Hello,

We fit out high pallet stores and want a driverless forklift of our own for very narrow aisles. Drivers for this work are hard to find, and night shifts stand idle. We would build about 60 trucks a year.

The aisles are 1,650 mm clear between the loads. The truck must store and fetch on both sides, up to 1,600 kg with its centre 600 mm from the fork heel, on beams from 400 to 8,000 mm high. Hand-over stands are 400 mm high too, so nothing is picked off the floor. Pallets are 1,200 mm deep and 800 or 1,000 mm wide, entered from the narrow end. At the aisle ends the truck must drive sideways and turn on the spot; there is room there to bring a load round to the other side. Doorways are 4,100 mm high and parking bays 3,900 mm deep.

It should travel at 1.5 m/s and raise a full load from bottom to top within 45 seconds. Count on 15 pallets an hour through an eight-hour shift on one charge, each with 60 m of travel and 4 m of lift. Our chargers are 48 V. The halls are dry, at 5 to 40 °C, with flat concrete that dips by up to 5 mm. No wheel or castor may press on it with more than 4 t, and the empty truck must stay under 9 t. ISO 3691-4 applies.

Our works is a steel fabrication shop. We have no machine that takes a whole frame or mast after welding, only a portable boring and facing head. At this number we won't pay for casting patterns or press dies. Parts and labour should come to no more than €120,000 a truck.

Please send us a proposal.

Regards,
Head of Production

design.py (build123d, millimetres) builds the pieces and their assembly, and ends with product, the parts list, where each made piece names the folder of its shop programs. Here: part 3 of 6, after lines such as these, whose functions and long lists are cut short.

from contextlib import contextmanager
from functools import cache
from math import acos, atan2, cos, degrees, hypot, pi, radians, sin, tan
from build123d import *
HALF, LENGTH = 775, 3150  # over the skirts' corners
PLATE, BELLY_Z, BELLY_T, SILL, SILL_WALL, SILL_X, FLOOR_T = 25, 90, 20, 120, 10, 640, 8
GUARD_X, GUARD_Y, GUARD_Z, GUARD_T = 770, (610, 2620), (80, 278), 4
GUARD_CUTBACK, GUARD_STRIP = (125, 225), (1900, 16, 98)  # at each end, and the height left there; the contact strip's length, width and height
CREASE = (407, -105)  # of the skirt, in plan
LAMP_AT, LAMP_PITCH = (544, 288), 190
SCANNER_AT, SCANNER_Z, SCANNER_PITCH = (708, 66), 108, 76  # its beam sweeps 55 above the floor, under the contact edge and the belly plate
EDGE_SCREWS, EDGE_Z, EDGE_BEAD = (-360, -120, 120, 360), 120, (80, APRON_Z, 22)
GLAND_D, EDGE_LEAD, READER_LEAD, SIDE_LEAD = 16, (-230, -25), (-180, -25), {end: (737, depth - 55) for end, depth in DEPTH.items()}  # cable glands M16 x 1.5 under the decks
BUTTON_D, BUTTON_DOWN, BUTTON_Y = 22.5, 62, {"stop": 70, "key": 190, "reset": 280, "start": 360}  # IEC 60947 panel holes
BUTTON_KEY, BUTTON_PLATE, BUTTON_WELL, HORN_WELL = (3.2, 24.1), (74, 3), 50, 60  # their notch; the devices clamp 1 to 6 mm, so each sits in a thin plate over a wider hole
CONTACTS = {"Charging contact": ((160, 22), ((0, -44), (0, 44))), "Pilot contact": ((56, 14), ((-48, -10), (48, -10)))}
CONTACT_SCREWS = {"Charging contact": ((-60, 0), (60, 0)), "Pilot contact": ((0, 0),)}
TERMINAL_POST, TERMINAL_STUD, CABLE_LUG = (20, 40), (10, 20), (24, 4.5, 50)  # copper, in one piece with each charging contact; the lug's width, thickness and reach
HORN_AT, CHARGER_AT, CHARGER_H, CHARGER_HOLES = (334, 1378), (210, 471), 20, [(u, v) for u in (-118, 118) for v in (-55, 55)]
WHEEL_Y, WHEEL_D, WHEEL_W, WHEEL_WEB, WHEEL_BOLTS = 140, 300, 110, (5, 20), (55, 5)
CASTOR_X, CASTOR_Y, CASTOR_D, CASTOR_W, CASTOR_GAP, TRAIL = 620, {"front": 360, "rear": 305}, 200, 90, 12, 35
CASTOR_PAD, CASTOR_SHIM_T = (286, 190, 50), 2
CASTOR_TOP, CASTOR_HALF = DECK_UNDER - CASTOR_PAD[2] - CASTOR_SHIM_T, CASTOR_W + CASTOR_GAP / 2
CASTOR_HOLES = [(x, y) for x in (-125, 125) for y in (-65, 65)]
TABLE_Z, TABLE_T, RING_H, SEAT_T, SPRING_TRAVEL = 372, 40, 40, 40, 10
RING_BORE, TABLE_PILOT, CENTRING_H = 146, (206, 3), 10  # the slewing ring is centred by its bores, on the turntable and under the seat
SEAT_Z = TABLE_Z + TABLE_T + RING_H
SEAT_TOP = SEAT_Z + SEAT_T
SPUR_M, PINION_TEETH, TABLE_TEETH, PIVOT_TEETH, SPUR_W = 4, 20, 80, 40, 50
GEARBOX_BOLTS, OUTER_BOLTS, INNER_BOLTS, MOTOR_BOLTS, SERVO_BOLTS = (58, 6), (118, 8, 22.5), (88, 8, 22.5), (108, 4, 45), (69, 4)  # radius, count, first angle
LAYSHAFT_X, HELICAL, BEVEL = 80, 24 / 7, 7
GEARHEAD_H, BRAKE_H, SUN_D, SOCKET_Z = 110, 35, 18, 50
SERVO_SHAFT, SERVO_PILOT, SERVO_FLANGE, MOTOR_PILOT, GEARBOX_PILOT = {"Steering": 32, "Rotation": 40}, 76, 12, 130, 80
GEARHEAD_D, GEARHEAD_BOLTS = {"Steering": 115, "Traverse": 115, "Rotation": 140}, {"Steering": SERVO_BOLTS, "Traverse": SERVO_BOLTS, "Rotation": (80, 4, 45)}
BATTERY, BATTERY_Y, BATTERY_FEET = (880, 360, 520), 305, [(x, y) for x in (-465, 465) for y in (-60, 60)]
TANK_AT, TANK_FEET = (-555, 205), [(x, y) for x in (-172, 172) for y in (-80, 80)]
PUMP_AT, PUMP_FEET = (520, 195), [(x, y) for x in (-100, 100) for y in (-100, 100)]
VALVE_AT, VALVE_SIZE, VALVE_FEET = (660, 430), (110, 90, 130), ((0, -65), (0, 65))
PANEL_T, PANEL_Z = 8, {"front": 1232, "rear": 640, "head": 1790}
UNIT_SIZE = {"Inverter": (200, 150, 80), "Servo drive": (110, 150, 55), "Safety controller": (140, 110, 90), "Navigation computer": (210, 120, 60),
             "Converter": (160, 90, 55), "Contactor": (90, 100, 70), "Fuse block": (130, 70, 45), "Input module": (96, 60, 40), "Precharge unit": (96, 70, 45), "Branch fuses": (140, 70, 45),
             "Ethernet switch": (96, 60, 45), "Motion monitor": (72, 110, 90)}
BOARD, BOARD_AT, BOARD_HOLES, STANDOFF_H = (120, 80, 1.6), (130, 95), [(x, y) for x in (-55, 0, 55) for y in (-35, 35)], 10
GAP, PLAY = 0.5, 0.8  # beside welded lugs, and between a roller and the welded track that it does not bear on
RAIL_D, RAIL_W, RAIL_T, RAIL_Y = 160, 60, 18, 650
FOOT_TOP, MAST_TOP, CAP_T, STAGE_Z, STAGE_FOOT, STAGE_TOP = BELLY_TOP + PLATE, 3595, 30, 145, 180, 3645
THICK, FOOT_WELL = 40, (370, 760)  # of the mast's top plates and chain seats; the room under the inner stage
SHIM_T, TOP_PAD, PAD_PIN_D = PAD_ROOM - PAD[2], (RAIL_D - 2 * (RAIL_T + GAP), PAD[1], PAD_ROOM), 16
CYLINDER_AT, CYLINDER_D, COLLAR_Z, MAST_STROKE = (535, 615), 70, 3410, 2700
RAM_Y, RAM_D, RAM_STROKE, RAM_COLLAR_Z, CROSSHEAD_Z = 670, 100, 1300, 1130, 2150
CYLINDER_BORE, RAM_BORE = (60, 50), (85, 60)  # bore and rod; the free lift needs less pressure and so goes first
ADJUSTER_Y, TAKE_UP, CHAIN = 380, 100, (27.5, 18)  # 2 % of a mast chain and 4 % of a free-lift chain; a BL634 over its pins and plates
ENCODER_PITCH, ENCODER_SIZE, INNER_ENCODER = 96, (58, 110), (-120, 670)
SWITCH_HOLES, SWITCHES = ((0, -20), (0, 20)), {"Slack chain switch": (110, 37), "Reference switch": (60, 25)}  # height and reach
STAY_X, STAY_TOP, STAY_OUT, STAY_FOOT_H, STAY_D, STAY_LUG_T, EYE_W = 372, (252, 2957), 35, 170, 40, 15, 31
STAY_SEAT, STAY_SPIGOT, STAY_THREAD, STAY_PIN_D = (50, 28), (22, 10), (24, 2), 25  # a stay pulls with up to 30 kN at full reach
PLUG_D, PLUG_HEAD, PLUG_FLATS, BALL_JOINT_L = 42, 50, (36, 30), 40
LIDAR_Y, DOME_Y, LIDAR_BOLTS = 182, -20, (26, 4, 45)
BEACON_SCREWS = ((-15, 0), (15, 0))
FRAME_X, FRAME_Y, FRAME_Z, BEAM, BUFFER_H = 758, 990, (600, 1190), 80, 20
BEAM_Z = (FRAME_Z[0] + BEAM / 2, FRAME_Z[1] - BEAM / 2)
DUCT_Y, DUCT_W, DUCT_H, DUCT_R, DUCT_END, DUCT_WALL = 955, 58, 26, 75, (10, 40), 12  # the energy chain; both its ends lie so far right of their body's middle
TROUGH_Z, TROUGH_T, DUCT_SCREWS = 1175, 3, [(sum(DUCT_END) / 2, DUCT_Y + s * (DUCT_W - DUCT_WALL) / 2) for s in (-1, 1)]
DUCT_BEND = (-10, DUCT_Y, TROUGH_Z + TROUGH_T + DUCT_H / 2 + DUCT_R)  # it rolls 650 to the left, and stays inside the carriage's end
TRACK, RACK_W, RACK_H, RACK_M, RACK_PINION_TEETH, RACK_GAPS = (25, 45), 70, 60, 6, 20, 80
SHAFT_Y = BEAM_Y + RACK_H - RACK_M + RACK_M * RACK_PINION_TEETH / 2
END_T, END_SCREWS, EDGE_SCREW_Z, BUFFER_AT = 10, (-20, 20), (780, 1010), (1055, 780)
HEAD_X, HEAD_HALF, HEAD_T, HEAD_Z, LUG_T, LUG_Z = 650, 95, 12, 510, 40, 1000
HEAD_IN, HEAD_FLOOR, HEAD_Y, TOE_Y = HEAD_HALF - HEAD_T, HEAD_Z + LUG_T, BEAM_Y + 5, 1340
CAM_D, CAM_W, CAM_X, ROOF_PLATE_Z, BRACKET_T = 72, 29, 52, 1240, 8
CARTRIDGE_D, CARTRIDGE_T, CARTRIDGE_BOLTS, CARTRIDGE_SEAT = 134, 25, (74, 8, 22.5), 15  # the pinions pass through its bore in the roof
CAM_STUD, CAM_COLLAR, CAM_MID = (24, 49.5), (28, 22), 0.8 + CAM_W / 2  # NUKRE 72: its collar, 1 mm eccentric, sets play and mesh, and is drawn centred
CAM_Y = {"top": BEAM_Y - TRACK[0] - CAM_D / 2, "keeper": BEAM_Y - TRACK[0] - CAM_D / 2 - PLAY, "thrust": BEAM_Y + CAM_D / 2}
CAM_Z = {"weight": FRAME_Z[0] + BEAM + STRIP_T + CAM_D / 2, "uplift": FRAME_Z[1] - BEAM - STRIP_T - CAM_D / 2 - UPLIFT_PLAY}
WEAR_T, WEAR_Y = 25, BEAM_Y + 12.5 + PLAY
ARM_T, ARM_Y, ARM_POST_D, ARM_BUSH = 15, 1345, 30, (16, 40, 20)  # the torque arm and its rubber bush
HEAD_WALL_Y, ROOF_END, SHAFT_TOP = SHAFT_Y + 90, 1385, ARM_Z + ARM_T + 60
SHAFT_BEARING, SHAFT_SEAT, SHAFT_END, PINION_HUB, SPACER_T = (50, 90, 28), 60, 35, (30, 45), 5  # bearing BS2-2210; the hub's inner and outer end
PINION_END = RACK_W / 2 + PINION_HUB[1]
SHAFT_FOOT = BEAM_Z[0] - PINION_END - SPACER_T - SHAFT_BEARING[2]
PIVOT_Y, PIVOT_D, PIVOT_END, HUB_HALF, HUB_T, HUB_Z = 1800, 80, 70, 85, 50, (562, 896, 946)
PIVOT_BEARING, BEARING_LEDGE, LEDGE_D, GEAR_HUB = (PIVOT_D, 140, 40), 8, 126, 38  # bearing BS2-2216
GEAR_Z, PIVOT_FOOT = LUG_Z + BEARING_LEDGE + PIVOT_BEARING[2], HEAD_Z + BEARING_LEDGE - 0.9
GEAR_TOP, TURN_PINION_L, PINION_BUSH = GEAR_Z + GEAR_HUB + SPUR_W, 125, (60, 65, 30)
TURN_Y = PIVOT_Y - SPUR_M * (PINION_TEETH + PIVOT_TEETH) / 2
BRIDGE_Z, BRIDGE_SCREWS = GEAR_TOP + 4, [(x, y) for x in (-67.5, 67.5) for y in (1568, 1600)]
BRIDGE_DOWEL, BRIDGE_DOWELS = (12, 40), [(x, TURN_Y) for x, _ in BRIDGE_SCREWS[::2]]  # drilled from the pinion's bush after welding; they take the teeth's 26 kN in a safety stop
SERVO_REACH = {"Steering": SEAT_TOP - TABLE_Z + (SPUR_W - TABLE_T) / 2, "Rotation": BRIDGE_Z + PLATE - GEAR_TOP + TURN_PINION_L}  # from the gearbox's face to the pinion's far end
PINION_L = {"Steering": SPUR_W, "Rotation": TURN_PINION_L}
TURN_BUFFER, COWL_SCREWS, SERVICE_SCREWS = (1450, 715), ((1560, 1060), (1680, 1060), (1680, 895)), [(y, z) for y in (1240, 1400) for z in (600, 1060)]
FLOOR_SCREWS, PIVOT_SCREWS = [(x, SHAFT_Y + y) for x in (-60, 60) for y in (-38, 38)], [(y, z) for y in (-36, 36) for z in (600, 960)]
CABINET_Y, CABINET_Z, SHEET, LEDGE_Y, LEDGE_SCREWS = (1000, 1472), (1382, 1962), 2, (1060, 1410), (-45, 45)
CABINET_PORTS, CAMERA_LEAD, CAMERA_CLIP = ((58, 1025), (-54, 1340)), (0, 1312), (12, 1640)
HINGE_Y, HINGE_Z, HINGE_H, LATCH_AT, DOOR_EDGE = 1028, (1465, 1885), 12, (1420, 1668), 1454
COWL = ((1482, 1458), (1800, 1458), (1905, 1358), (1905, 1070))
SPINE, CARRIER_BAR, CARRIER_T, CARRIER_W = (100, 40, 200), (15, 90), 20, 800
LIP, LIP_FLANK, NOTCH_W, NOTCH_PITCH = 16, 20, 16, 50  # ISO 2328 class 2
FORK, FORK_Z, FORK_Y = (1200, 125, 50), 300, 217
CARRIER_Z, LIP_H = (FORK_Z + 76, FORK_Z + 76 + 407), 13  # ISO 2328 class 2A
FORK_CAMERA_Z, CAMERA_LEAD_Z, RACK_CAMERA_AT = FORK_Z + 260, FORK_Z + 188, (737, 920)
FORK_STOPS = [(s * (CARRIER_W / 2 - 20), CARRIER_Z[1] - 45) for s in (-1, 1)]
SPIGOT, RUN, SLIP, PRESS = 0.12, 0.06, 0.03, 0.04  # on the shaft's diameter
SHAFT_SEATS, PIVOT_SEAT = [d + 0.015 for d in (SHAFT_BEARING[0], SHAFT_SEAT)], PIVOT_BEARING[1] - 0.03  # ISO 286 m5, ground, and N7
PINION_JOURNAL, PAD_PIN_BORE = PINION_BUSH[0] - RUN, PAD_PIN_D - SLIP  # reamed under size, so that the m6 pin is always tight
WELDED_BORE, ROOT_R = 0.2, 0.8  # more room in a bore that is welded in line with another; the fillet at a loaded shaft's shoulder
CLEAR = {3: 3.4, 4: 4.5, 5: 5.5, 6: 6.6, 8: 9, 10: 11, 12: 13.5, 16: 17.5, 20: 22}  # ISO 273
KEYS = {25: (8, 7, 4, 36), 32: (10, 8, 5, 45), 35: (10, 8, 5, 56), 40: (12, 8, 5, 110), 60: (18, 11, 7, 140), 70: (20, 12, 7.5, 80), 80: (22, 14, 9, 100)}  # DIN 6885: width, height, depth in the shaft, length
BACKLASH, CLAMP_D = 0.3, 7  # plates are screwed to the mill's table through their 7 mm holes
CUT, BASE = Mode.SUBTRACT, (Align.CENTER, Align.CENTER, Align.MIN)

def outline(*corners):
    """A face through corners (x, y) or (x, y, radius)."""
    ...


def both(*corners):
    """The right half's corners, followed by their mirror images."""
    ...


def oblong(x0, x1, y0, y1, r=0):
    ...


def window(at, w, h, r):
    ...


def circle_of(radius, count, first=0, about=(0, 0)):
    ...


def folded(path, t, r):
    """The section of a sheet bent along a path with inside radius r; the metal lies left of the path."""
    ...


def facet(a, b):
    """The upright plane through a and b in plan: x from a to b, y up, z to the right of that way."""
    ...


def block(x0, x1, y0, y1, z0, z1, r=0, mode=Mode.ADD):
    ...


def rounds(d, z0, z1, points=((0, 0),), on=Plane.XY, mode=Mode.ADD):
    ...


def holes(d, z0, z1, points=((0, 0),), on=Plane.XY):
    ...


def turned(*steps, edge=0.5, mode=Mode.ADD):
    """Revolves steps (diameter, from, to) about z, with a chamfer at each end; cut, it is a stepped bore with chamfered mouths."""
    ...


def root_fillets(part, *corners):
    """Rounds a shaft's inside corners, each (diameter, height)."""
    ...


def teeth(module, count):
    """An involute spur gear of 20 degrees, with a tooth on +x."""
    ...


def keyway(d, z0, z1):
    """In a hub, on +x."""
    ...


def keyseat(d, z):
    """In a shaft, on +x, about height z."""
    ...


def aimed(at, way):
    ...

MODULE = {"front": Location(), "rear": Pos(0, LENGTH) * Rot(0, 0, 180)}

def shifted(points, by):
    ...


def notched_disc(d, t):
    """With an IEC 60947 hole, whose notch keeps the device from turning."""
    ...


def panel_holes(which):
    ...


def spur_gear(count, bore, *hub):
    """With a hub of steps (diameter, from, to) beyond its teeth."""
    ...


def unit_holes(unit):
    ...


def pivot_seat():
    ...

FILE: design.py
@cache
def make_service_cover():
    with BuildPart() as p:
        extrude(oblong(1225, 1415, 578, 1080, 20), SHEET)
        holes(CLEAR[6], 0, SHEET, SERVICE_SCREWS)
    return p.part


@cache
def make_head_base():
    """Stands between the racks, with the rollers that carry the weight."""
    with BuildPart() as p:
        extrude(oblong(-HEAD_IN, HEAD_IN, 686, 1104), PLATE)
        holes(CAM_COLLAR[0], 0, PLATE, both(*((CAM_X, z) for z in CAM_Z.values())))
        holes(CLAMP_D, 0, PLATE, both((60, 820), (60, 990)))
    return p.part


@cache
def make_stop_lug():
    x = FRAME_X - BUFFER_H - HEAD_X
    with BuildPart() as p:
        extrude(oblong(-x, x, BUFFER_AT[0] - 25, HEAD_Y), PLATE)
    return p.part


@cache
def make_head_roof():
    """Carries the upper track rollers and the bearing cartridge."""
    with BuildPart() as p:
        extrude(oblong(-HEAD_IN, HEAD_IN, FRAME_Y + 10, ROOF_END), CAP_T)
        holes(22, 0, CAP_T, CABINET_PORTS[1:])
        holes(CARTRIDGE_D, 0, CAP_T, [(0, SHAFT_Y)])
        holes(CAM_COLLAR[0], 0, CAP_T, both((CAM_X, CAM_Y["top"])))
        holes(6, CAP_T - 14, CAP_T, circle_of(*CARTRIDGE_BOLTS, about=(0, SHAFT_Y)))
        holes(8, 0, CAP_T, both((CAM_X, WEAR_Y)))
        holes(CLAMP_D, 0, CAP_T, both((65, 1075), (65, SHAFT_Y + 70)))
    return p.part


@cache
def make_head_cross_wall():
    """Leads the upper bearing's sideways push from the roof down to the lug."""
    with BuildPart() as p:
        extrude(oblong(-HEAD_IN, HEAD_IN, LUG_Z + LUG_T, ROOF_PLATE_Z), HEAD_T)
    return p.part


@cache
def make_arm_post():
    with BuildPart() as p:
        rounds(ARM_POST_D, 0, CARTRIDGE_T)
        holes(ARM_BUSH[0], 0, CARTRIDGE_T)
    return p.part


@cache
def make_torque_arm():
    """The traverse gearbox rides on the pinion shaft, and follows it wherever the welded head's bearings put it."""
    reach = ARM_Y - SHAFT_Y
    with BuildPart() as p:
        extrude(outline(*both((80, -82, 50), (80, 55, 50), (30, reach - 25, 30), (30, reach + 32, 28))), ARM_T)
        holes(SERVO_PILOT, 0, ARM_T)
        holes(ARM_BUSH[1], 0, ARM_T, [(0, reach)])
        holes(10, 0, ARM_T, circle_of(*SERVO_BOLTS))
        holes(CLAMP_D, 0, ARM_T, circle_of(75, 4, 45))
    return p.part


@cache
def make_wear_block():
    with BuildPart() as p:
        Box(140, WEAR_T, WEAR_T, align=BASE)
        holes(CLEAR[8], 0, WEAR_T, both((CAM_X, 0)))
    return p.part


@cache
def make_head_lug():
    with BuildPart() as p:
        extrude(outline(*both((HEAD_IN, HEAD_WALL_Y), (HEAD_IN, PIVOT_Y - 100), (HEAD_HALF, PIVOT_Y - 70), (HEAD_HALF, PIVOT_Y + HEAD_HALF, HEAD_HALF))), LUG_T)
        holes(PINION_BUSH[1], 0, LUG_T, [(0, TURN_Y)])
        holes(22, 0, LUG_T, CABINET_PORTS[1:])
        holes(CLAMP_D, 0, LUG_T, both((65, 1400), (65, 1690)))
        pivot_seat()
    return p.part


@cache
def make_head_end_wall():
    with BuildPart() as p:
        extrude(oblong(-HEAD_IN, HEAD_IN, HEAD_FLOOR, LUG_Z), HEAD_T)
    return p.part

@cache
def make_bridge_post():
    with BuildPart() as p:
        extrude(oblong(1550, 1710, LUG_Z + LUG_T, BRIDGE_Z), CAP_T)
        holes(16, -BRIDGE_Z, 26 - BRIDGE_Z, [(y, CAP_T / 2) for x, y in BRIDGE_SCREWS if x > 0], Plane.XZ)
        holes(BRIDGE_DOWEL[0], -BRIDGE_Z, 22 - BRIDGE_Z, [(TURN_Y, CAP_T / 2)], Plane.XZ)
    return p.part


@cache
def make_motor_bridge():
    with BuildPart() as p:
        extrude(oblong(-HEAD_HALF + 5, HEAD_HALF - 5, 1550, TURN_Y + 90, 8), PLATE)
        holes(SERVO_PILOT, 0, PLATE, [(0, TURN_Y)])
        holes(110, 0, PLATE, [(0, PIVOT_Y)])
        holes(10, 0, PLATE, circle_of(*GEARHEAD_BOLTS["Rotation"], about=(0, TURN_Y)))
        holes(CLEAR[16], 0, PLATE, BRIDGE_SCREWS)
        holes(BRIDGE_DOWEL[0], 0, PLATE, BRIDGE_DOWELS)
        holes(CLAMP_D, 0, PLATE, both((35, 1575), (76, TURN_Y + 76)))
    return p.part


@cache
def make_cabinet_ledge():
    with BuildPart() as p:
        Box(2 * HEAD_IN, 30, 20, align=BASE)
        holes(8, 0, 20, [(x, 0) for x in LEDGE_SCREWS])
    return p.part


@cache
def make_chain_bracket():
    """Between the head's sides; its tongue carries the energy chain's moving end."""
    x0, x1, y = DUCT_END[0] - 5, DUCT_END[1] + 5, CABINET_Y[0]
    with BuildPart() as p:
        extrude(outline((-HEAD_IN, y + 40), (-HEAD_IN, y), (x0, y, 10), (x0, DUCT_Y - 35, 5), (x1, DUCT_Y - 35, 5), (x1, y, 10), (HEAD_IN, y), (HEAD_IN, y + 40)), BRACKET_T)
        holes(CLEAR[6], 0, BRACKET_T, DUCT_SCREWS)
    return p.part


PINION_KEY = (PINION_HUB[1] - PINION_HUB[0]) / 2
SHAFT_KEYS = ((SHAFT_SEAT, BEAM_Z[0] - PINION_KEY), (SHAFT_SEAT, BEAM_Z[1] + PINION_KEY), (SHAFT_END, SHAFT_TOP - 31))


@cache
def make_pinion_shaft():
    """Of quenched and tempered bar; the rated load bends it with 105 MPa at the pinions."""
    (d, seat), w = SHAFT_SEATS, SHAFT_BEARING[2]
    foot, head, inset = BEAM_Z[0] - PINION_END, BEAM_Z[1] + PINION_END, RACK_W / 2 + PINION_HUB[0]
    low, high, neck = BEAM_Z[0] + inset, BEAM_Z[1] - inset, head + SPACER_T + w + 5
    with BuildPart() as p:
        turned((d, SHAFT_FOOT, foot + 1), (seat, foot + 1, low), (70, low, high), (seat, high, head - 1), (d, head - 1, neck), (SHAFT_END - SLIP, neck, SHAFT_TOP), edge=1)
        root_fillets(p, (d, foot + 1), (seat, low), (seat, high), (d, head - 1), (SHAFT_END - SLIP, neck))
        for size, z in SHAFT_KEYS:
            keyseat(size, z)
    return p.part


@cache
def make_rack_pinion():
    """The load's sideways moment, 1.65 kN m on the shaft, passes through its long key."""
    inner, outer = -RACK_W / 2 - PINION_HUB[0], PINION_END
    with BuildPart() as p:
        extrude(teeth(RACK_M, RACK_PINION_TEETH), RACK_W / 2, both=True)
        rounds(90, inner, outer)
        turned((SHAFT_SEAT, inner, outer), edge=1, mode=CUT)
        keyway(SHAFT_SEAT, inner, outer)
    return p.part


@cache
def make_pinion_spacer():
    """Between a pinion's hub and its bearing's inner ring."""
    with BuildPart() as p:
        turned((72, 0, SPACER_T - 1), (58, SPACER_T - 1, SPACER_T), edge=0)
        turned((SHAFT_BEARING[0] + 0.2, 0, SPACER_T), mode=CUT)
    return p.part


@cache
def make_bearing_cartridge():
    """The upper bearing floats in it by 2 mm."""
    seat = BEAM_Z[1] + PINION_END + SPACER_T + SHAFT_BEARING[2] + 2 - ROOF_PLATE_Z - CAP_T
    with BuildPart() as p:
        turned((CARTRIDGE_D - SPIGOT, -CAP_T, 0), (164, 0, CARTRIDGE_T), edge=1)
        turned((SHAFT_BEARING[1], -CAP_T, seat), (SERVO_PILOT, seat, CARTRIDGE_T), edge=1, mode=CUT)
        holes(CLEAR[6], 0, CARTRIDGE_SEAT, circle_of(*CARTRIDGE_BOLTS))
        holes(11, CARTRIDGE_SEAT, CARTRIDGE_T, circle_of(*CARTRIDGE_BOLTS))
    return p.part


@cache
def make_pivot_spacer():
    """The lower hub stands on it, and it on the bearing's inner ring."""
    t = HUB_Z[0] - HEAD_Z - BEARING_LEDGE - PIVOT_BEARING[2]
    with BuildPart() as p:
        rounds(92, 0, t)
        holes(PIVOT_D + 0.5, 0, t)
    return p.part


PIVOT_KEYS = ((PIVOT_D, HUB_Z[2]), (PIVOT_END, (GEAR_Z + GEAR_TOP) / 2))


@cache
def make_pivot_shaft():
    low, high = PIVOT_FOOT, GEAR_TOP - 0.5
    with BuildPart() as p:
        turned((PIVOT_D - RUN, low, GEAR_Z), (PIVOT_END - SLIP, GEAR_Z, high), edge=1)
        holes(16, low, low + 28)
        holes(16, high - 28, high)
        for size, z in PIVOT_KEYS:
            keyseat(size, z)
    return p.part


@cache
def make_pivot_gear():
    """Its hub's end rests on the upper bearing's inner ring."""
    end = SPUR_W + GEAR_HUB
    return spur_gear(PIVOT_TEETH, PIVOT_END, (104, SPUR_W, end - 3), (92, end - 3, end))


@cache
def make_rotation_pinion():
    """Its ground hub runs in a bush, so that the teeth lie between two bearings."""
    return spur_gear(PINION_TEETH, SERVO_SHAFT["Rotation"], (PINION_JOURNAL, SPUR_W, TURN_PINION_L))


@cache
def make_cowl_side():
    with BuildPart() as p:
        extrude(outline(COWL[0], (*COWL[1], 22), (*COWL[2], 22), COWL[3], (1695, 1070), (1695, 870, 8), (1655, 870, 8), (1545, 1040), (COWL[0][0], 1040)), SHEET)
        holes(CLEAR[6], 0, SHEET, COWL_SCREWS)
    return p.part


@cache
def make_cowl_band():
    with BuildPart() as p:
        extrude(folded(COWL[::-1], SHEET, 20), 2 * HEAD_HALF)
    return p.part


def hinge_holes(side):
    return [(HINGE_Y + side * 14, z + dz) for z in HINGE_Z for dz in (-16, 16)]


@cache
def make_cabinet_shell():
    (y0, y1), (z0, z1) = CABINET_Y, CABINET_Z
    with BuildPart() as p:
        extrude(Plane.XY.offset(z0) * folded([(-HEAD_HALF, y0), (HEAD_HALF, y0), (HEAD_HALF, y1), (-HEAD_HALF, y1)], SHEET, 2), z1 - z0)
        extrude(Plane.YZ.offset(HEAD_HALF) * oblong(y0 + 32, y1 - 32, z0 + 35, z1 - 35, 6), -SHEET, mode=CUT)
        holes(CLEAR[6], HEAD_HALF - SHEET, HEAD_HALF, hinge_holes(-1), Plane.YZ)
    return p.part


@cache
def make_hinge_strip():
    with BuildPart() as p:
        extrude(oblong(HINGE_Y - 23, HINGE_Y - 3, HINGE_Z[0] - 35, HINGE_Z[1] + 35), 6)
        holes(6, 0, 6, hinge_holes(-1))
    return p.part


@cache
def make_cabinet_back():
    (y0, y1), (z0, z1), x = CABINET_Y, CABINET_Z, HEAD_HALF - 2 * SHEET
    with BuildPart() as p:
        extrude(Plane.XZ.offset(SHEET - y1) * folded([(x, z1), (-HEAD_HALF, z1), (-HEAD_HALF, z0), (x, z0)], SHEET, 2), y1 - y0 - 2 * SHEET)
        holes(164, z0, z0 + SHEET, [(0, SHAFT_Y)])
        holes(34, z0, z0 + SHEET, CABINET_PORTS)
        holes(CLEAR[8], z0, z0 + SHEET, [(x, y) for x in LEDGE_SCREWS for y in LEDGE_Y])
        holes(CLEAR[8], -HEAD_HALF, SHEET - HEAD_HALF, shifted(panel_holes("head"), ((y0 + y1) / 2, PANEL_Z["head"])), Plane.YZ)
    return p.part


@cache
def make_cabinet_door():
    with BuildPart() as p:
        extrude(oblong(HINGE_Y + 1, DOOR_EDGE, CABINET_Z[0] + 22, CABINET_Z[1] - 22, 5), SHEET)
        holes(CLEAR[6], 0, SHEET, hinge_holes(1))
        holes(BUTTON_D, 0, SHEET, [LATCH_AT])
    return p.part


# ---- Fork carrier: about the pivot, forks toward -x
def hub(z, keyed=False):
    """The three are welded to the spine on a keyed mandrel."""
    with BuildPart() as p:
        extrude(outline((-SPINE[0], -HUB_HALF), (HUB_HALF, -HUB_HALF, 45), (HUB_HALF, HUB_HALF, 45), (-SPINE[0], HUB_HALF)), HUB_T)
        holes(6, HUB_HALF - 12, HUB_HALF, shifted(PIVOT_SCREWS, (0, -z)), Plane.YZ)
        holes(PIVOT_D + WELDED_BORE, 0, HUB_T)
        holes(CLAMP_D, 0, HUB_T, circle_of(75, 4, 45))
        if keyed:
            keyway(PIVOT_D, 0, HUB_T)
    return p.part


@cache
def make_lower_hub():
    return hub(HUB_Z[0])


@cache
def make_upper_hub():
    return hub(HUB_Z[2], keyed=True)


@cache
def make_pivot_shroud():
    with BuildPart() as p:
        extrude(folded([(-SPINE[0], -81), (81, -81), (81, 0)], 5, 36), HUB_Z[1] - HUB_Z[0] - HUB_T)
    return p.part


@cache
def make_pivot_cover():
    """On the hubs' backs, over the shroud's seam."""
    (y0, z0), (y1, z1) = PIVOT_SCREWS[0], PIVOT_SCREWS[-1]
    with BuildPart() as p:
        extrude(oblong(y0 - 14, y1 + 14, z0 - 20, z1 + 20, 8), SHEET)
        holes(CLEAR[6], 0, SHEET, PIVOT_SCREWS)
    return p.part


@cache
def make_carrier_spine():
    with BuildPart() as p:
        extrude(oblong(-SPINE[2] / 2, SPINE[2] / 2, CARRIER_Z[0], HUB_Z[2] + HUB_T, 10), SPINE[1])
        holes(6, 0, 14, both((ENCODER_PITCH / 2, FORK_CAMERA_Z)))
        holes(14, 0, SPINE[1], [(0, CAMERA_LEAD_Z)])
    return p.part


@cache
def make_carrier_bar():
    with BuildPart() as p:
        Box(CARRIER_BAR[0], CARRIER_W, CARRIER_BAR[1], align=BASE)
    return p.part


def carrier_blank():
    inset, (low, high) = LIP_H + CARRIER_BAR[1] + 10, CARRIER_Z
    with BuildPart() as p:
        extrude(oblong(-CARRIER_W / 2, CARRIER_W / 2, low, high), CARRIER_T)
        extrude(oblong(50 - CARRIER_W / 2, CARRIER_W / 2 - 50, low + inset, high - inset, 20), CARRIER_T, mode=CUT)
        for at in both(*((FORK_Y + k * NOTCH_PITCH, high) for k in (-1, 0, 1))):
            extrude(window(at, NOTCH_W, 2 * LIP_H, 2), CARRIER_T, mode=CUT)
        holes(10, 0, CARRIER_T, FORK_STOPS)
    return p.part


@cache
def make_carrier_plate():
    """ISO 2328 class 2: the forks hook over its flanked top and bottom edges, and their latch pins drop into its notches."""
    blank, run = carrier_blank(), (CARRIER_T - LIP) / tan(radians(LIP_FLANK))
    with BuildPart() as p:
        add(blank)
        for edge, inward in zip(CARRIER_Z, (run, -run)):
            extrude(Plane.YZ * outline((edge, LIP), (edge + inward, CARRIER_T), (edge, CARRIER_T)), CARRIER_W / 2, both=True, mode=CUT)
    return p.part


# ================================================================ Standard parts
CAP_HEAD = {3: (5.5, 2.5), 6: (10, 5), 8: (13, 6), 10: (16, 8), 12: (18, 10), 16: (24, 14), 20: (30, 17)}  # head, key
BUTTON_HEAD = {6: (10.5, 3.3, 4), 8: (14, 4.4, 5), 10: (17.5, 5.5, 6)}


def hexagon(across_flats, z0, z1, mode=Mode.ADD):
    extrude(Plane.XY.offset(z0) * outline(*circle_of(across_flats / 3 ** 0.5, 6)), z1 - z0, mode=mode)


@cache
def make_cap_screw(d, length):
    with BuildPart() as p:
        turned((d, -length, 0), (CAP_HEAD[d][0], 0, d), edge=d / 16)
        hexagon(CAP_HEAD[d][1], 0.45 * d, d, CUT)
    return p.part


@cache
def make_button_screw(d, length):
    head, height, key = BUTTON_HEAD[d]
    with BuildPart() as p:
        revolve(Plane.XZ * outline((0, -length), (d / 2, -length), (d / 2, 0), (head / 2, 0), (head / 2, 0.2 * height), (0.3 * head, height), (0, height)), Axis.Z)
        hexagon(key, 0.35 * height, height, CUT)
    return p.part


@cache
def make_lock_nut():
    with BuildPart() as p:
        hexagon(30, 0, 18)
        revolve(Plane.XZ * outline((0, 18), (14, 18), (12, 24), (0, 24)), Axis.Z)
        holes(20, 0, 24)
    return p.part


@cache
def make_thin_nut(d):
    with BuildPart() as p:
        hexagon(1.5 * d, 0, d / 2)
        holes(d, 0, d / 2)
    return p.part


@cache
def make_cable_gland():
    with BuildPart() as p:
        revolve(Plane.XZ * outline((0, -8), (GLAND_D / 2, -8), (GLAND_D / 2, 0), (7.6, 0), (7.6, 5.5), (10.6, 5.5), (10.6, 19), (7.6, 25), (0, 25)), Axis.Z)
        hexagon(19, 0, 3.5)
        holes(10, -8, 25)
    return p.part


@cache
def make_cable_clip():
    """About its screw."""
    loop = [(-CAMERA_CLIP[0], 4.5)]
    with BuildPart() as p:
        block(-CAMERA_CLIP[0], 7, -6, 6, 0, 2)
        rounds(9, -6, 6, loop, Plane.XZ)
        holes(6, -6, 6, loop, Plane.XZ)
        holes(CLEAR[6], 0, 2)
    return p.part


@cache
def make_threaded_rod(length):
    with BuildPart() as p:
        turned((20, -length, 0))
    return p.part


@cache
def make_dowel(d, length):
    with BuildPart() as p:
        turned((d, 0, length), edge=d / 10)
    return p.part


@cache
def make_pad_pin():
    """A slide hammer draws it by its thread."""
    with BuildPart() as p:
        turned((PAD_PIN_D + 0.015, 0, RAIL_D), edge=1.5)
        holes(6.8, RAIL_D - 20, RAIL_D)
    return p.part


@cache
def make_key(d):
    """As it lies in its shaft."""
    w, h, deep, length = KEYS[d]
    with BuildPart() as p:
        extrude(Plane.YZ.offset(d / 2 - deep) * window((0, 0), w, length, w / 2), h)
    return p.part


@cache
def make_inner_ring(bore, race, width):
    with BuildPart() as p:
        turned((race, -width / 2, -4), (race + 6, -4, 4), (race, 4, width / 2))
        turned((bore, -width / 2, width / 2), mode=CUT)
    return p.part


@cache
def make_outer_ring(race, outside, width):
    with BuildPart() as p:
        turned((outside, -width / 2, width / 2))
        turned((race + 0.06, -width / 2, -4.02), (race + 6.04, -4.02, 4.02), (race + 0.06, 4.02, width / 2), mode=CUT)
    return p.part


@cache
def make_bush(bore, outside, length):
    with BuildPart() as p:
        turned((outside + PRESS, -length, 0))
        turned((bore, -length, 0), edge=0.3, mode=CUT)
    return p.part


@cache
def make_arm_bush():
    bore, outside, length = ARM_BUSH
    with BuildPart() as p:  # both sleeves and the rubber between them as one
        turned((26, 0, 2), (outside + 1.5 * PRESS, 2, length - 2), (26, length - 2, length))
        holes(bore + WELDED_BORE, 0, length)
    return p.part


@cache
def make_standoff():
    with BuildPart() as p:
        hexagon(5.5, 0, STANDOFF_H)
        rounds(3, -6, 0)
        holes(3, STANDOFF_H - 7, STANDOFF_H)
    return p.part


@cache
def make_limiter(screw, d, length):
    with BuildPart() as p:
        rounds(d + 2 * PRESS, 0, length)
        holes(CLEAR[screw], 0, length)
    return p.part


@cache
def make_grommet():
    with BuildPart() as p:
        turned((36.5, -3, 0), (34, 0, SHEET), (40, SHEET, SHEET + 3), edge=1)
        holes(26, -3, SHEET + 3)
    return p.part


@cache
def make_buffer(d, height):
    with BuildPart() as p:
        turned((8, -10, 0), (d, 0, height), edge=1)
    return p.part


# ================================================================ Bought units
@cache
def make_castor_plate():
    with BuildPart() as p:
        extrude(window((0, 0), *CASTOR_PAD[:2], 25), -14)
        turned((70, -38, -30), (40, -30, -20), (140, -20, -14), edge=0)
        holes(CLEAR[16], -14, 0, CASTOR_HOLES)
    return p.part


CASTOR_AXLE = (-TRAIL, CASTOR_D / 2 - CASTOR_TOP)


@cache
def make_castor_fork():
    (y, z), leg = CASTOR_AXLE, CASTOR_HALF + 4
    with BuildPart() as p:
        rounds(150, -45, -20)
        block(-leg - 12, leg + 12, -70, 70, -60, -45, 10)
        for x in (-leg - 12, leg):
            extrude(Plane.YZ.offset(x) * outline((-70, -55), (y - 34, z - 30, 26), (y + 34, z - 30, 26), (y + 40, z + 40, 30), (70, -75), (70, -55)), 12)
        rounds(30, -leg - 20, leg + 20, [CASTOR_AXLE], Plane.YZ)
        turned((70.2, -38.1, -29.9), (40.1, -29.9, -20), edge=0, mode=CUT)
    return p.part


@cache
def make_castor_wheels():
    r, w = CASTOR_D / 2, CASTOR_HALF  # two polyurethane wheels that turn each by itself, here as one
    half = [(15.05, w + 3.7), (30, w + 3.7), (30, w - 12), (72, w - 12), (76, w), (r, w, 6), (r, CASTOR_GAP / 2, 6), (30, CASTOR_GAP / 2)]
    with BuildPart() as p:
        revolve(Plane.XZ * outline(*half, *((c[0], -c[1], *c[2:]) for c in reversed(half))), Axis.Z)
    return p.part


@cache
def make_drive_wheel():
    r, w, (a, b) = WHEEL_D / 2, WHEEL_W / 2, WHEEL_WEB
    with BuildPart() as p:
        revolve(Plane.XZ * outline((35, a), (108, a), (112, -w), (r, -w, 8), (r, w, 8), (112, w), (108, b), (35, b)), Axis.Z)
        holes(CLEAR[12], a, b, circle_of(*WHEEL_BOLTS))
    return p.part


@cache
def make_gearbox_hub():
    with BuildPart() as p:
        turned((70 - SLIP, WHEEL_WEB[0], WHEEL_WEB[1]), (140, WHEEL_WEB[1], 42), (60, 42, 92), (160, 92, 110))
        holes(12, WHEEL_WEB[1], 42, circle_of(*WHEEL_BOLTS))
    return p.part


@cache
def make_gearbox_case():
    """About the steering axis, with the floor at z = 0: helical stage over the wheel, bevel stage beside it."""
    axle = [(0, WHEEL_D / 2)]
    with BuildPart() as p:
        turned((150, WHEEL_D + 8, TABLE_Z), (GEARBOX_PILOT - SLIP, TABLE_Z, TABLE_Z + 20), edge=1)
        rounds(140, WHEEL_D + 8, TABLE_Z - 10, [(LAYSHAFT_X, 0)])
        block(60, 128, -62, 62, WHEEL_D / 2, WHEEL_D + 20, 25)
        rounds(190, 46, 122, axle, Plane.YZ)
        rounds(120, 122, 134, axle, Plane.YZ)
        holes(12, TABLE_Z - 26, TABLE_Z, circle_of(*GEARBOX_BOLTS))
        holes(60.06, 46, 92, axle, Plane.YZ)
        holes(162, 91.9, 110.1, axle, Plane.YZ)
        holes(23.06, 199.9, 318, [(LAYSHAFT_X, 0)])
        holes(125, 317.9, 343.1, [(LAYSHAFT_X, 0)])
        turned((38, 317.9, 349.9), (60.06, 349.9, 366.1), (45.06, 366.1, TABLE_Z + 20), edge=0, mode=CUT)
    return p.part


@cache
def make_gearbox_layshaft():
    """Its helical wheel meets the input, its bevel pinion the hub's crown wheel."""
    with BuildPart() as p:
        turned((23, 200, 318), (123, 318, 343))
    return p.part


INPUT_TOP = SEAT_Z - 10


@cache
def make_gearbox_input():
    with BuildPart() as p:
        turned((36, 318, 350), (60, 350, 366), (45, 366, INPUT_TOP))
        turned((25, INPUT_TOP - 55, INPUT_TOP), mode=CUT)
        keyway(25, INPUT_TOP - 55, INPUT_TOP)
    return p.part


@cache
def make_slewing_outer_ring():
    with BuildPart() as p:
        turned((260, 0, RING_H - 5))
        turned((TABLE_PILOT[0], 0, 4), (204.1, 4, 13.95), (212.1, 13.95, 22.05), (204.1, 22.05, RING_H - 5), mode=CUT)
        holes(CLEAR[10], 0, RING_H, circle_of(*OUTER_BOLTS))
        holes(17, 24, RING_H, circle_of(*OUTER_BOLTS))
    return p.part


@cache
def make_slewing_inner_ring():
    with BuildPart() as p:
        turned((204, 5, 14), (212, 14, 22), (204, 22, RING_H))
        holes(146, 0, RING_H)
        holes(10, RING_H - 22, RING_H, circle_of(*INNER_BOLTS))
    return p.part


MOTOR_H = 320


@cache
def make_traction_stator():
    with BuildPart() as p:
        turned((MOTOR_PILOT - SPIGOT, -8, 0), (236, 0, 15), (190, 15, MOTOR_H), edge=1)
        for a in (0, 20, -20, 90, 70, 110):
            extrude(Plane.XY.offset(35).rotated((0, 0, a)) * oblong(-101, 101, -3, 3), MOTOR_H - 60)
        block(-45, 45, -118, -80, MOTOR_H - 70, MOTOR_H - 5, 6)
        turned((35.06, -8, 39.9), (111, 39.9, 280.1), (30.06, 280.1, MOTOR_H), edge=0, mode=CUT)
        holes(CLEAR[10], 0, 15, circle_of(*MOTOR_BOLTS))
    return p.part


ROTOR_KEY_Z = INPUT_TOP - 25 - SEAT_TOP


@cache
def make_traction_rotor():
    with BuildPart() as p:
        turned((25 - SLIP, ROTOR_KEY_Z - 25, -SEAT_T), (35, -SEAT_T, 40), (110, 40, 280), (30, 280, MOTOR_H + 8), (120, MOTOR_H + 8, MOTOR_H + 16), (14, MOTOR_H + 16, MOTOR_H + 85))
        keyseat(25, ROTOR_KEY_Z)
    return p.part


@cache
def make_traction_brake():
    with BuildPart() as p:
        turned((160, 0, 62), edge=3)
        turned((32, 0, 7.7), (124, 7.7, 16.3), (20, 16.3, 62), edge=0, mode=CUT)
    return p.part


@cache
def make_traction_encoder():
    with BuildPart() as p:
        turned((58, 0, 32), edge=2)
        holes(14.2, 0, 25)
    return p.part


@cache
def make_gearhead_case(axis, shaft, carrier):
    """Of a planetary gearbox, from the mounting face up; its planet carrier is 40 long."""
    with BuildPart() as p:
        turned((SERVO_PILOT - SLIP, -10, 0), (2 * GEARHEAD_BOLTS[axis][0] + 20, 0, SERVO_FLANGE), (GEARHEAD_D[axis], SERVO_FLANGE, GEARHEAD_H), edge=1)
        turned((shaft + RUN, -10, carrier - 0.1), (80 + RUN, carrier - 0.1, carrier + 40.1), (20, carrier + 40.1, GEARHEAD_H), edge=0, mode=CUT)
        holes(CLEAR[10], 0, SERVO_FLANGE, circle_of(*GEARHEAD_BOLTS[axis]))
    return p.part


@cache
def make_gearhead_shaft(axis, collar):
    d, end, length = SERVO_SHAFT[axis], -SERVO_REACH[axis], PINION_L[axis]
    with BuildPart() as p:
        turned((d - SLIP, end + 0.5, end + length), (collar, end + length, 20), (80, 20, 60), edge=1)
        holes(10, end + 0.5, end + 24)
        holes(SUN_D + 0.5, 39, 60)
        keyseat(d, end + length / 2)
    return p.part


@cache
def make_gearhead_hollow_shaft():
    with BuildPart() as p:
        turned((55, -5, 65), (80, 65, 105))
        turned((SHAFT_END, -5, 60), mode=CUT)
        holes(SUN_D + 0.5, 84, 105)
        keyway(SHAFT_END, -5, 60)
    return p.part


@cache
def make_servo_stator(length):
    """With the sockets of its power and encoder cables."""
    with BuildPart() as p:
        block(-52, 52, -52, 52, 0, length, 14)
        rounds(22, 45, 66, both((24, SOCKET_Z)), Plane.XZ)
        turned((SUN_D + RUN, 0, 14.9), (57, 14.9, length - 14.9), (SUN_D + RUN, length - 14.9, length), edge=0, mode=CUT)
    return p.part


@cache
def make_servo_rotor(length, carrier, braked=True):
    """Its lower end is the gearbox's sun wheel; its upper end carries the brake disc and turns the encoder."""
    with BuildPart() as p:
        turned((SUN_D, carrier + 20 - GEARHEAD_H, 15), (56, 15, length - 15), (SUN_D, length - 15, length + BRAKE_H * braked + 20))
        if braked:
            rounds(76, length + 8, length + 13)
    return p.part


@cache
def make_servo_brake():
    with BuildPart() as p:
        block(-52, 52, -52, 52, 0, BRAKE_H, 14)
        turned((20, 0, 7.7), (78, 7.7, 13.3), (20, 13.3, BRAKE_H), edge=0, mode=CUT)
    return p.part


@cache
def make_servo_encoder():
    with BuildPart() as p:
        turned((86, 0, 35), edge=2)
        holes(SUN_D + 0.2, 0, 22)
    return p.part


def barrel_of(d, length, bore, rod, stroke):
    """A cylinder's barrel on its threaded spigot; the piston is 50 long, the gland 50."""
    with BuildPart() as p:
        turned((24, -24, 0), (d, 0, length), edge=1)
        turned((bore, length - 100 - stroke, length - 50), (rod + 0.1, length - 50, length), edge=0, mode=CUT)
    return p.part


def rod_of(length, bore, rod, stroke, top):
    with BuildPart() as p:
        turned((bore - 0.1, length - 100 - stroke, length - 50 - stroke), (rod, length - 50 - stroke, top - 20), (44.8, top - 20, top), edge=1)
        holes(16, top - 35, top)
    return p.part


@cache
def make_mast_cylinder_barrel():
    return barrel_of(CYLINDER_D, MAST_TOP + 20 - FOOT_TOP, *CYLINDER_BORE, MAST_STROKE)


@cache
def make_mast_cylinder_rod():
    return rod_of(MAST_TOP + 20 - FOOT_TOP, *CYLINDER_BORE, MAST_STROKE, STAGE_TOP - FOOT_TOP)


RAM_Z = STAGE_FOOT + CAP_T


@cache
def make_free_lift_barrel():
    return barrel_of(RAM_D, CROSSHEAD_Z - 90 - RAM_Z, *RAM_BORE, RAM_STROKE)


@cache
def make_free_lift_rod():
    return rod_of(CROSSHEAD_Z - 90 - RAM_Z, *RAM_BORE, RAM_STROKE, CROSSHEAD_Z - 22 - RAM_Z)


ANCHOR_H = 85


@cache
def make_chain_anchor():
    with BuildPart() as p:
        rounds(20, -28, 50)
        hexagon(30, 0, 16)
        block(-15, 15, -12, 12, 50, ANCHOR_H, 3)
    return p.part


ADJUSTER_H, ADJUSTER_PIN = THICK + 10 + TAKE_UP + 35, (4, 30, -32)


@cache
def make_chain_adjuster():
    """As it stands with a new chain; z = 0 is the face that its adjusting nut bears on."""
    d, _, z = ADJUSTER_PIN
    with BuildPart() as p:
        turned((20, z - 8, ADJUSTER_H - 30), edge=1)
        block(-15, 15, -12, 12, ADJUSTER_H - 35, ADJUSTER_H, 3)
        holes(d, -10, 10, [(0, z)], Plane.YZ)
    return p.part


@cache
def make_cam_stud():
    """Of track roller NUKRE 72; z = 0 is the face that its flange bears on."""
    with BuildPart() as p:
        turned((CAM_STUD[0], -CAM_STUD[1], -CAM_COLLAR[1]), (CAM_COLLAR[0] - SLIP, -CAM_COLLAR[1], 0), (44, 0, 0.7), (36, 0.7, CAM_MID - 4), (42, CAM_MID - 4, CAM_MID + 4), (36, CAM_MID + 4, 30.5))
        hexagon(14, 20, 30.5, CUT)
    return p.part


@cache
def make_energy_chain_end():
    with BuildPart() as p:
        block(*DUCT_END, DUCT_Y - DUCT_W / 2, DUCT_Y + DUCT_W / 2, 0, DUCT_H)
        block(*DUCT_END, DUCT_Y - DUCT_W / 2 + DUCT_WALL, DUCT_Y + DUCT_W / 2 - DUCT_WALL, 3, DUCT_H - 3, mode=CUT)
        holes(6, 0, 12, DUCT_SCREWS)
    return p.part


@cache
def make_energy_chain_bend():
    """The links that stand in the bend and the one that lies in the trough, as one."""
    with BuildPart() as p:
        for w, h, mode in ((DUCT_W, DUCT_H - 0.2, Mode.ADD), (DUCT_W - 2 * DUCT_WALL, DUCT_H - 6, CUT)):
            section = Plane.YZ * window((0, -DUCT_R), w, h, 0)
            revolve(section, Axis.Y, 180, mode=mode)
            extrude(section, DUCT_END[0] - DUCT_BEND[0], mode=mode)
    return p.part


def switch_case(height):
    block(-15, 15, -28, 28, 0, 6, 4)
    block(-15, 15, -13, 13, 6, height, 4)
    holes(CLEAR[6], 0, 6, SWITCH_HOLES)


@cache
def make_reference_switch():
    """Its head looks along +x."""
    height, reach = SWITCHES["Reference switch"]
    with BuildPart() as p:
        switch_case(height)
        block(0, reach, -12, 12, height - 22, height - 4, 3)
    return p.part


@cache
def make_slack_chain_switch():
    """The chain runs up past its +x side. The sprung roller presses on the edges of the chain's plates, the way that a slack chain bows."""
    (height, reach), (width, depth), roller = SWITCHES["Slack chain switch"], CHAIN, 18
    y, z = -(depth + roller) / 2, height + 25
    with BuildPart() as p:  # case and lever as one
        switch_case(height)
        extrude(Plane.YZ.offset(15) * outline((-8, height - 22, 5), (10, height - 22, 5), (y + 6, z + 6, 4), (y - 8, z + 2, 4)), 5)
        rounds(roller, 20, reach + width / 2, [(y, z)], Plane.YZ)
    return p.part


@cache
def make_ball_joint():
    """Two studs on a ball."""
    with BuildPart() as p:
        turned((STAY_THREAD[0], -30, 0), (28, 0, BALL_JOINT_L), (STAY_THREAD[0], BALL_JOINT_L, BALL_JOINT_L + 30), edge=1)
        hexagon(36, 0, 14)
        with Locations((0, 0, 18)):
            Sphere(17)
    return p.part


@cache
def make_rod_end():
    with BuildPart() as p:
        rounds(60, -EYE_W / 2, EYE_W / 2, on=Plane.YZ)
        rounds(28, -50, -20)
        rounds(STAY_THREAD[0], -122, -50)
        holes(STAY_PIN_D, -EYE_W, EYE_W, on=Plane.YZ)
    return p.part


LATCH_X, FORK_SENSOR = 9, (8, 20)
FORK_SENSORS = (aimed((-FORK[2] - FORK[0], 0, FORK_Z + FORK[2] - 6), (-1, 0, 0)), aimed((-FORK[2], 0, FORK_Z + FORK[2] + 35), (-1, 0, 0)))  # at the tip, and where the pallet seats


@cache
def make_fork():
    """ISO 2328 class 2A; x = 0 is the carrier's face."""
    length, width, t = FORK
    low, high = CARRIER_Z
    throat, mouth = LIP + 0.5, LIP + 0.5 + LIP_H * tan(radians(LIP_FLANK))
    blade = outline((0, FORK_Z, 55), (0, high + 40), (-t, high + 40, 12), (-t, FORK_Z + t, 22), (-t - length, FORK_Z + t, 1), (-t - length, FORK_Z + t - 12, 1), (-t - length / 2, FORK_Z))
    upper = outline((0, high), (throat, high), (mouth, high - LIP_H + 1), (LIP + 24, high - LIP_H + 1), (LIP + 24, high + 22), (0, high + 22))
    lower = outline((0, low - GAP), (throat, low - GAP), (mouth, low + LIP_H - 2), (LIP + 18, low + LIP_H - 2), (LIP + 18, low - 20), (0, low - 20))
    with BuildPart() as p:
        for section in (blade, upper, lower):
            extrude(Plane.XZ * section, width / 2, both=True)
        holes(NOTCH_W - 0.8, high, high + 22, [(LATCH_X, 0)])
        for seat in FORK_SENSORS:
            holes(FORK_SENSOR[0], -FORK_SENSOR[1], 0, on=Plane(seat))
    return p.part


@cache
def make_fork_latch():
    """A sprung pin through the upper hook, with its lever."""
    with BuildPart() as p:
        turned((NOTCH_W - 1, -32, 0), edge=1)
        block(-8, 28, -9, 9, 0, 8, 3)
    return p.part


@cache
def make_fork_sensor():
    with BuildPart() as p:
        rounds(FORK_SENSOR[0], -FORK_SENSOR[1], 0)
    return p.part


def feet(points, t=6):
    for x, y in points:
        block(x - 16, x + 16, y - 16, y + 16, 0, t, 5)
    block(min(x for x, y in points), max(x for x, y in points), min(y for x, y in points) - 16, max(y for x, y in points) + 16, 0, t)
    holes(CLEAR[10], 0, t, points)

@cache
def make_battery():
    w, d, h = BATTERY
    with BuildPart() as p:
        block(-w / 2, w / 2, -d / 2, d / 2, 0, h, 12)
        block(-60, 60, -d / 2 - 25, 0, 40, 100, 5)
        feet(BATTERY_FEET)
        for x in (-w / 4, w / 4):
            block(x - 65, x + 65, -d / 2, d / 2, 10, 60, mode=CUT)  # pockets for a crane fork
    return p.part


@cache
def make_oil_tank():
    with BuildPart() as p:
        block(-150, 150, -112, 112, 0, 480, 25)
        rounds(60, 480, 515, [(-80, 0)])
        rounds(90, 480, 540, [(70, 0)])
        feet(TANK_FEET)
    return p.part


@cache
def make_pump_unit():
    with BuildPart() as p:
        block(-55, 55, -60, 60, 0, 130, 20)
        turned((160, 130, 180), (210, 180, 520), (120, 520, 550), edge=4)
        block(-135, -80, -45, 45, 430, 500, 6)
        feet(PUMP_FEET)
    return p.part


@cache
def make_valve_block():
    """Its solenoids face the hatch."""
    w, d, h = VALVE_SIZE
    with BuildPart() as p:
        block(-w / 2, w / 2, -d / 2, d / 2, 0, h, 3)
        rounds(38, -d / 2 - 60, -d / 2, both((32, h - 30)), Plane.XZ)
        block(-16, 16, VALVE_FEET[0][1] - 16, VALVE_FEET[1][1] + 16, 0, 6, 5)
        holes(CLEAR[10], 0, 6, VALVE_FEET)
    return p.part


@cache
def make_panel_unit(unit):
    """A controller, drive or switch on its base plate, with its terminal row along the top."""
    w, h, d = UNIT_SIZE[unit]
    with BuildPart() as p:
        block(-w / 2, w / 2, -h / 2, h / 2, 0, 5, 4)
        block(16 - w / 2, w / 2 - 16, 2 - h / 2, h / 2 - 2, 5, d - 12, 6)
        block(22 - w / 2, w / 2 - 22, h / 2 - 26, h / 2 - 8, d - 12, d, 2)
        rounds(14, d - 12, d, [(k * (w / 2 - 26) / 2, 18 - h / 2) for k in ((-2, -1, 0, 1, 2) if unit == "Inverter" else (-2, 2))])
        holes(CLEAR[6], 0, 5, unit_holes(unit))
    return p.part


def panel_barrel(key=0):
    """The threaded barrel of a 22 mm panel device, with a key so long; the panel's face is z = 0."""
    turned((18, -42, -22), (22, -22, 0), edge=0)
    if key:
        block(0, BUTTON_KEY[1] - BUTTON_D / 2 - 0.3, 0.2 - BUTTON_KEY[0] / 2, BUTTON_KEY[0] / 2 - 0.2, -key, 0)


@cache
def make_panel_nut():
    with BuildPart() as p:
        hexagon(27, -6, 0)
        holes(22, -6, 0)
    return p.part


@cache
def make_stop_button():
    with BuildPart() as p:
        panel_barrel(2.9)
        revolve(Plane.XZ * outline((0, 0), (15, 0), (13, 22), (20, 26), (20, 38, 6), (0, 38)), Axis.Z)
    return p.part


@cache
def make_stop_collar():
    return notched_disc(66, 2)


@cache
def make_panel_device():
    with BuildPart() as p:
        panel_barrel(2.5)
        turned((30, 0, 8), (22, 8, 12), edge=1)
    return p.part


@cache
def make_horn():
    with BuildPart() as p:
        panel_barrel()
        turned((56, 0, 9), edge=2)
    return p.part


@cache
def make_antenna():
    with BuildPart() as p:
        panel_barrel()
        revolve(Plane.XZ * outline((0, 0), (30, 0), (28, 20, 8), (0, 20)), Axis.Z)
    return p.part


@cache
def make_nose_camera():
    with BuildPart() as p:
        panel_barrel()
        rounds(30, 0, 2)
        block(-56, 56, -23, 23, 2, 10, 22.9)
    return p.part


def backed_unit(length, width, depth):
    """A flat housing with an ear at each end, on z = 0."""
    block(-length / 2, length / 2, -width / 2, width / 2, 0, depth, 6)
    block(-LAMP_PITCH / 2 - 10, LAMP_PITCH / 2 + 10, -12, 12, 0, 9, 4)


@cache
def make_lamp_module():
    with BuildPart() as p:
        backed_unit(165, 92, 22)
        holes(CLEAR[6], 0, 9, both((LAMP_PITCH / 2, 0)))
    return p.part


@cache
def make_side_sensor():
    with BuildPart() as p:
        backed_unit(165, 56, 45)
        block(-45, 45, -14, 14, -GUARD_T - 3, 0, 13.9)
        holes(6, 0, 9, both((LAMP_PITCH / 2, 0)))
    return p.part


@cache
def make_corner_scanner():
    """A box, and on it the head, whose window runs from 42 to 64."""
    with BuildPart() as p:
        block(-48, 48, -32, 32, 0, 38, 8)
        revolve(Plane.XZ * outline((0, 38), (30, 38), (30, 42), (28, 42), (24, 64), (26, 64), (26, 68), (0, 68)), Axis.Z)
        holes(CLEAR[6], 0, 7, both((SCANNER_PITCH / 2, 0)))
        holes(12, 7, 38, both((SCANNER_PITCH / 2, 0)))
    return p.part


@cache
def make_flanged_sensor(width, height):
    with BuildPart() as p:
        block(-ENCODER_PITCH / 2 - 9, ENCODER_PITCH / 2 + 9, -width / 2, width / 2, 0, 6, 5)
        block(-38, 38, -width / 2, width / 2, 6, height, 8)
        holes(CLEAR[6], 0, 6, both((ENCODER_PITCH / 2, 0)))
    return p.part


@cache
def make_navigation_lidar():
    with BuildPart() as p:
        turned((92, 0, 40), (86, 40, 112), edge=3)
        holes(6, 0, 12, circle_of(*LIDAR_BOLTS))
    return p.part


@cache
def make_dome_lidar():
    with BuildPart() as p:
        block(-33, 33, -33, 33, 0, 22, 8)
        revolve(Plane.XZ * outline((0, 22), (27, 22), (27, 52, 26), (0, 52)), Axis.Z)
        holes(6, 0, 12, circle_of(*LIDAR_BOLTS))
    return p.part


@cache
def make_beacon():
    with BuildPart() as p:
        revolve(Plane.XZ * outline((0, 0), (50, 0, 8), (50, 72, 48), (0, 72)), Axis.Z)
        holes(6, 0, 15, BEACON_SCREWS)
    return p.part


@cache
def make_charging_plate():
    with BuildPart() as p:
        block(-135, 135, -71, 71, 0, CHARGER_H, 10)
        block(-95, 95, -63, 63, 0, CHARGER_H - 6, 8, CUT)
        holes(CLEAR[6], 0, 6, CHARGER_HOLES)
        holes(13, 6, CHARGER_H, CHARGER_HOLES)
        for which, (size, places) in CONTACTS.items():
            for at in places:
                extrude(Plane.XY.offset(CHARGER_H) * window(at, *size, 3), -2, mode=CUT)
                holes(CLEAR[6], 0, CHARGER_H, shifted(CONTACT_SCREWS[which], at))
        holes(TERMINAL_POST[0] + 0.5, 0, CHARGER_H, CONTACTS["Charging contact"][1])
    return p.part


@cache
def make_contact(which):
    (d, length), (thread, stud_l) = TERMINAL_POST, TERMINAL_STUD
    with BuildPart() as p:
        extrude(window((0, 0), *CONTACTS[which][0], 3), 8)
        holes(6, 0, 7, CONTACT_SCREWS[which])
        if which == "Charging contact":  # the lug is clamped on the post's end, copper to copper
            rounds(d, -length, 0)
            rounds(thread, -length - stud_l, -length)
    return p.part


@cache
def make_cable_lug():
    """Its barrel looks along +y."""
    w, t, reach = CABLE_LUG
    with BuildPart() as p:
        extrude(outline(*both((w / 2, -w / 2, w / 2 - 1), (w / 2, 20), (5, 26))), t)
        rounds(17, -reach, -22, [(0, 8.6)], Plane.XZ)
        holes(10.5, 0, t)
    return p.part


@cache
def make_flange_nut():
    with BuildPart() as p:
        rounds(21.8, 0, 1.5)
        hexagon(15, 1.5, 10)
        holes(10, 0, 10)
    return p.part


@cache
def make_contact_edge():
    slant, (low, high, proud) = facet(CREASE, (HALF, 0)), EDGE_BEAD
    tip = tuple(slant.from_local_coords((255, 0)))[:2]
    with BuildPart() as p:
        extrude(Plane.XY.offset(low) * folded(both(tip, CREASE), 4, 32), EDGE_Z + 9 - low)
        extrude(Plane.XY.offset(low) * folded(both(tip, CREASE), proud - 5, 32), high - low)
        extrude(Plane.XY.offset(low + 6) * folded(both(tip, CREASE), proud, 32), high - low - 12)
        holes(CLEAR[6], 0, 4, [(x, EDGE_Z) for x in EDGE_SCREWS], Plane.XZ.offset(-CREASE[1]))
    return p.part


@cache
def make_side_contact_strip():
    length, width, _ = GUARD_STRIP
    with BuildPart() as p:
        extrude(Plane.YZ * outline(*both((width / 2, 0), (width / 2, HALF - GUARD_X, 3))), length / 2, both=True)
    return p.part


@cache
def make_fixed_leaf():
    with BuildPart() as p:
        block(-22, 0, -26, 26, 0, 6)
        for y in (-26, 9):
            block(-5, 0, y, y + 17, 6, HINGE_H)
            rounds(11, y, y + 17, [(0, HINGE_H)], Plane.XZ)
        rounds(5.9, -9, 9, [(0, HINGE_H)], Plane.XZ)
        holes(CLEAR[6], 0, 6, [(-14, -16), (-14, 16)])
    return p.part


@cache
def make_door_leaf():
    with BuildPart() as p:
        block(6.5, 22, -26, 26, SHEET, HINGE_H)
        block(0, 7, -8.9, 8.9, 7, HINGE_H)
        rounds(11, -8.9, 8.9, [(0, HINGE_H)], Plane.XZ)
        holes(6, -9, 9, [(0, HINGE_H)], Plane.XZ)
        holes(6, SHEET, HINGE_H, [(14, -16), (14, 16)])
    return p.part


LOCK_L = 18


@cache
def make_lock_housing():
    with BuildPart() as p:
        turned((22, -LOCK_L, 0), (24, 0, 8), edge=1)
        block(-15, 15, -58, 58, 0, 5, 3)
        block(-9, 9, -50, -14, 5, 8, 2)
        holes(14.1, -LOCK_L, 8)
    return p.part


@cache
def make_lock_spindle():
    with BuildPart() as p:
        turned((14, -LOCK_L - 0.1, 8.1), (22, 8.1, 12), edge=0)
        block(-4.5, 4.5, -4.5, 4.5, -LOCK_L - 3.6, -LOCK_L)
        block(-1, 1, -5, 5, 4, 12, mode=CUT)
        holes(6, -LOCK_L - 3.6, 10 - LOCK_L)
    return p.part


@cache
def make_lock_tongue():
    """Cranked up behind the rim of the cabinet's opening."""
    z = -LOCK_L - 0.1
    with BuildPart() as p:
        extrude(Plane.XZ * outline((-10, z - 4), (16, z - 4), (26, -2 * SHEET - 4.3), (34, -2 * SHEET - 4.3), (34, -2 * SHEET - 0.3), (23, -2 * SHEET - 0.3), (13, z), (-10, z)), 9, both=True)
        block(-4.55, 4.55, -4.55, 4.55, z - 4, z, mode=CUT)
    return p.part


# ================================================================ Order of assembly
PLACES, BODIES, JOINS, JOINTS, COUPLES, STOPS, SPRINGS, DRIVES, WHEELS, BENCHES = {}, {"chassis": []}, [], [], [], [], [], [], [], [[]]
X, Y, Z = Vector(1, 0, 0), Vector(0, 1, 0), Vector(0, 0, 1)
SIDES = {"right": 1, "left": -1}
FLIP = Rot(180, 0, 0)
RAILS, EXITS, BY_HATCH = {}, [], ((Z, 1250), (Y, 200), (X, 5), (Y, -600))


def toward(place, *way):
    """A place's own direction, in the truck."""
    return (place * Pos(*way)).position - place.position


@contextmanager
def by_way_of(end, *turns):
    """Small parts inside a module leave it by these turns, each (axis, place) in the module."""
    EXITS.append((MODULE[end], turns))
    yield
    EXITS.pop()


def way_in(moves, place=None):
    if isinstance(moves, Vector):
        moves = [moves]
        for module, turns in EXITS[-1:] * (place is not None and len(BENCHES) == 1):
            here = (module.inverse() * Pos(place.position + moves[0])).position
            for axis, value in turns:
                step = axis * (value - here.dot(axis))
                moves.append(toward(module, *step))
                here += step
    return {"path": [tuple(m) for m in moves]} if len(moves) > 1 else {"from": tuple(moves[0].normalized()), "travel": moves[0].length}


def copy_of(piece, body, place):
    PLACES.setdefault(piece, []).append(place)
    name = f"{piece}-{len(PLACES[piece])}"
    BODIES.setdefault(body, []).append(name)
    return name


def put(piece, body, place, moves=None, **joins):
    """One step: a copy comes in by these moves (counted from its place outward), and is joined to others."""
    name = copy_of(piece, body, place)
    BENCHES[-1].append({"put": [name], **(way_in(moves, place) if moves else {})})
    for how, others in joins.items():
        JOINS.extend([name, other, how] for other in ([others] if isinstance(others, str) else others))
    return name


def put_unit(moves, *parts):
    """One step for the parts of a bought unit, or for copies that don't touch."""
    names = [copy_of(*part) for part in parts]
    BENCHES[-1].append({"put": names, **(way_in(moves) if moves else {})})
    return names


def screws(d, length, body, face, points=((0, 0),), z=0, kind="Cap screw", lock="thread lock", clear=25):
    """Screws whose heads bear z above a face."""
    piece, out, places = f"{kind} M{d}x{length}, {lock}", toward(face, 0, 0, length + clear), [face * Pos(x, y, z) for x, y in points]
    if EXITS and len(BENCHES) == 1:
        for place in places:
            put(piece, body, place, out)
    else:
        put_unit(out, *((piece, body, place) for place in places))
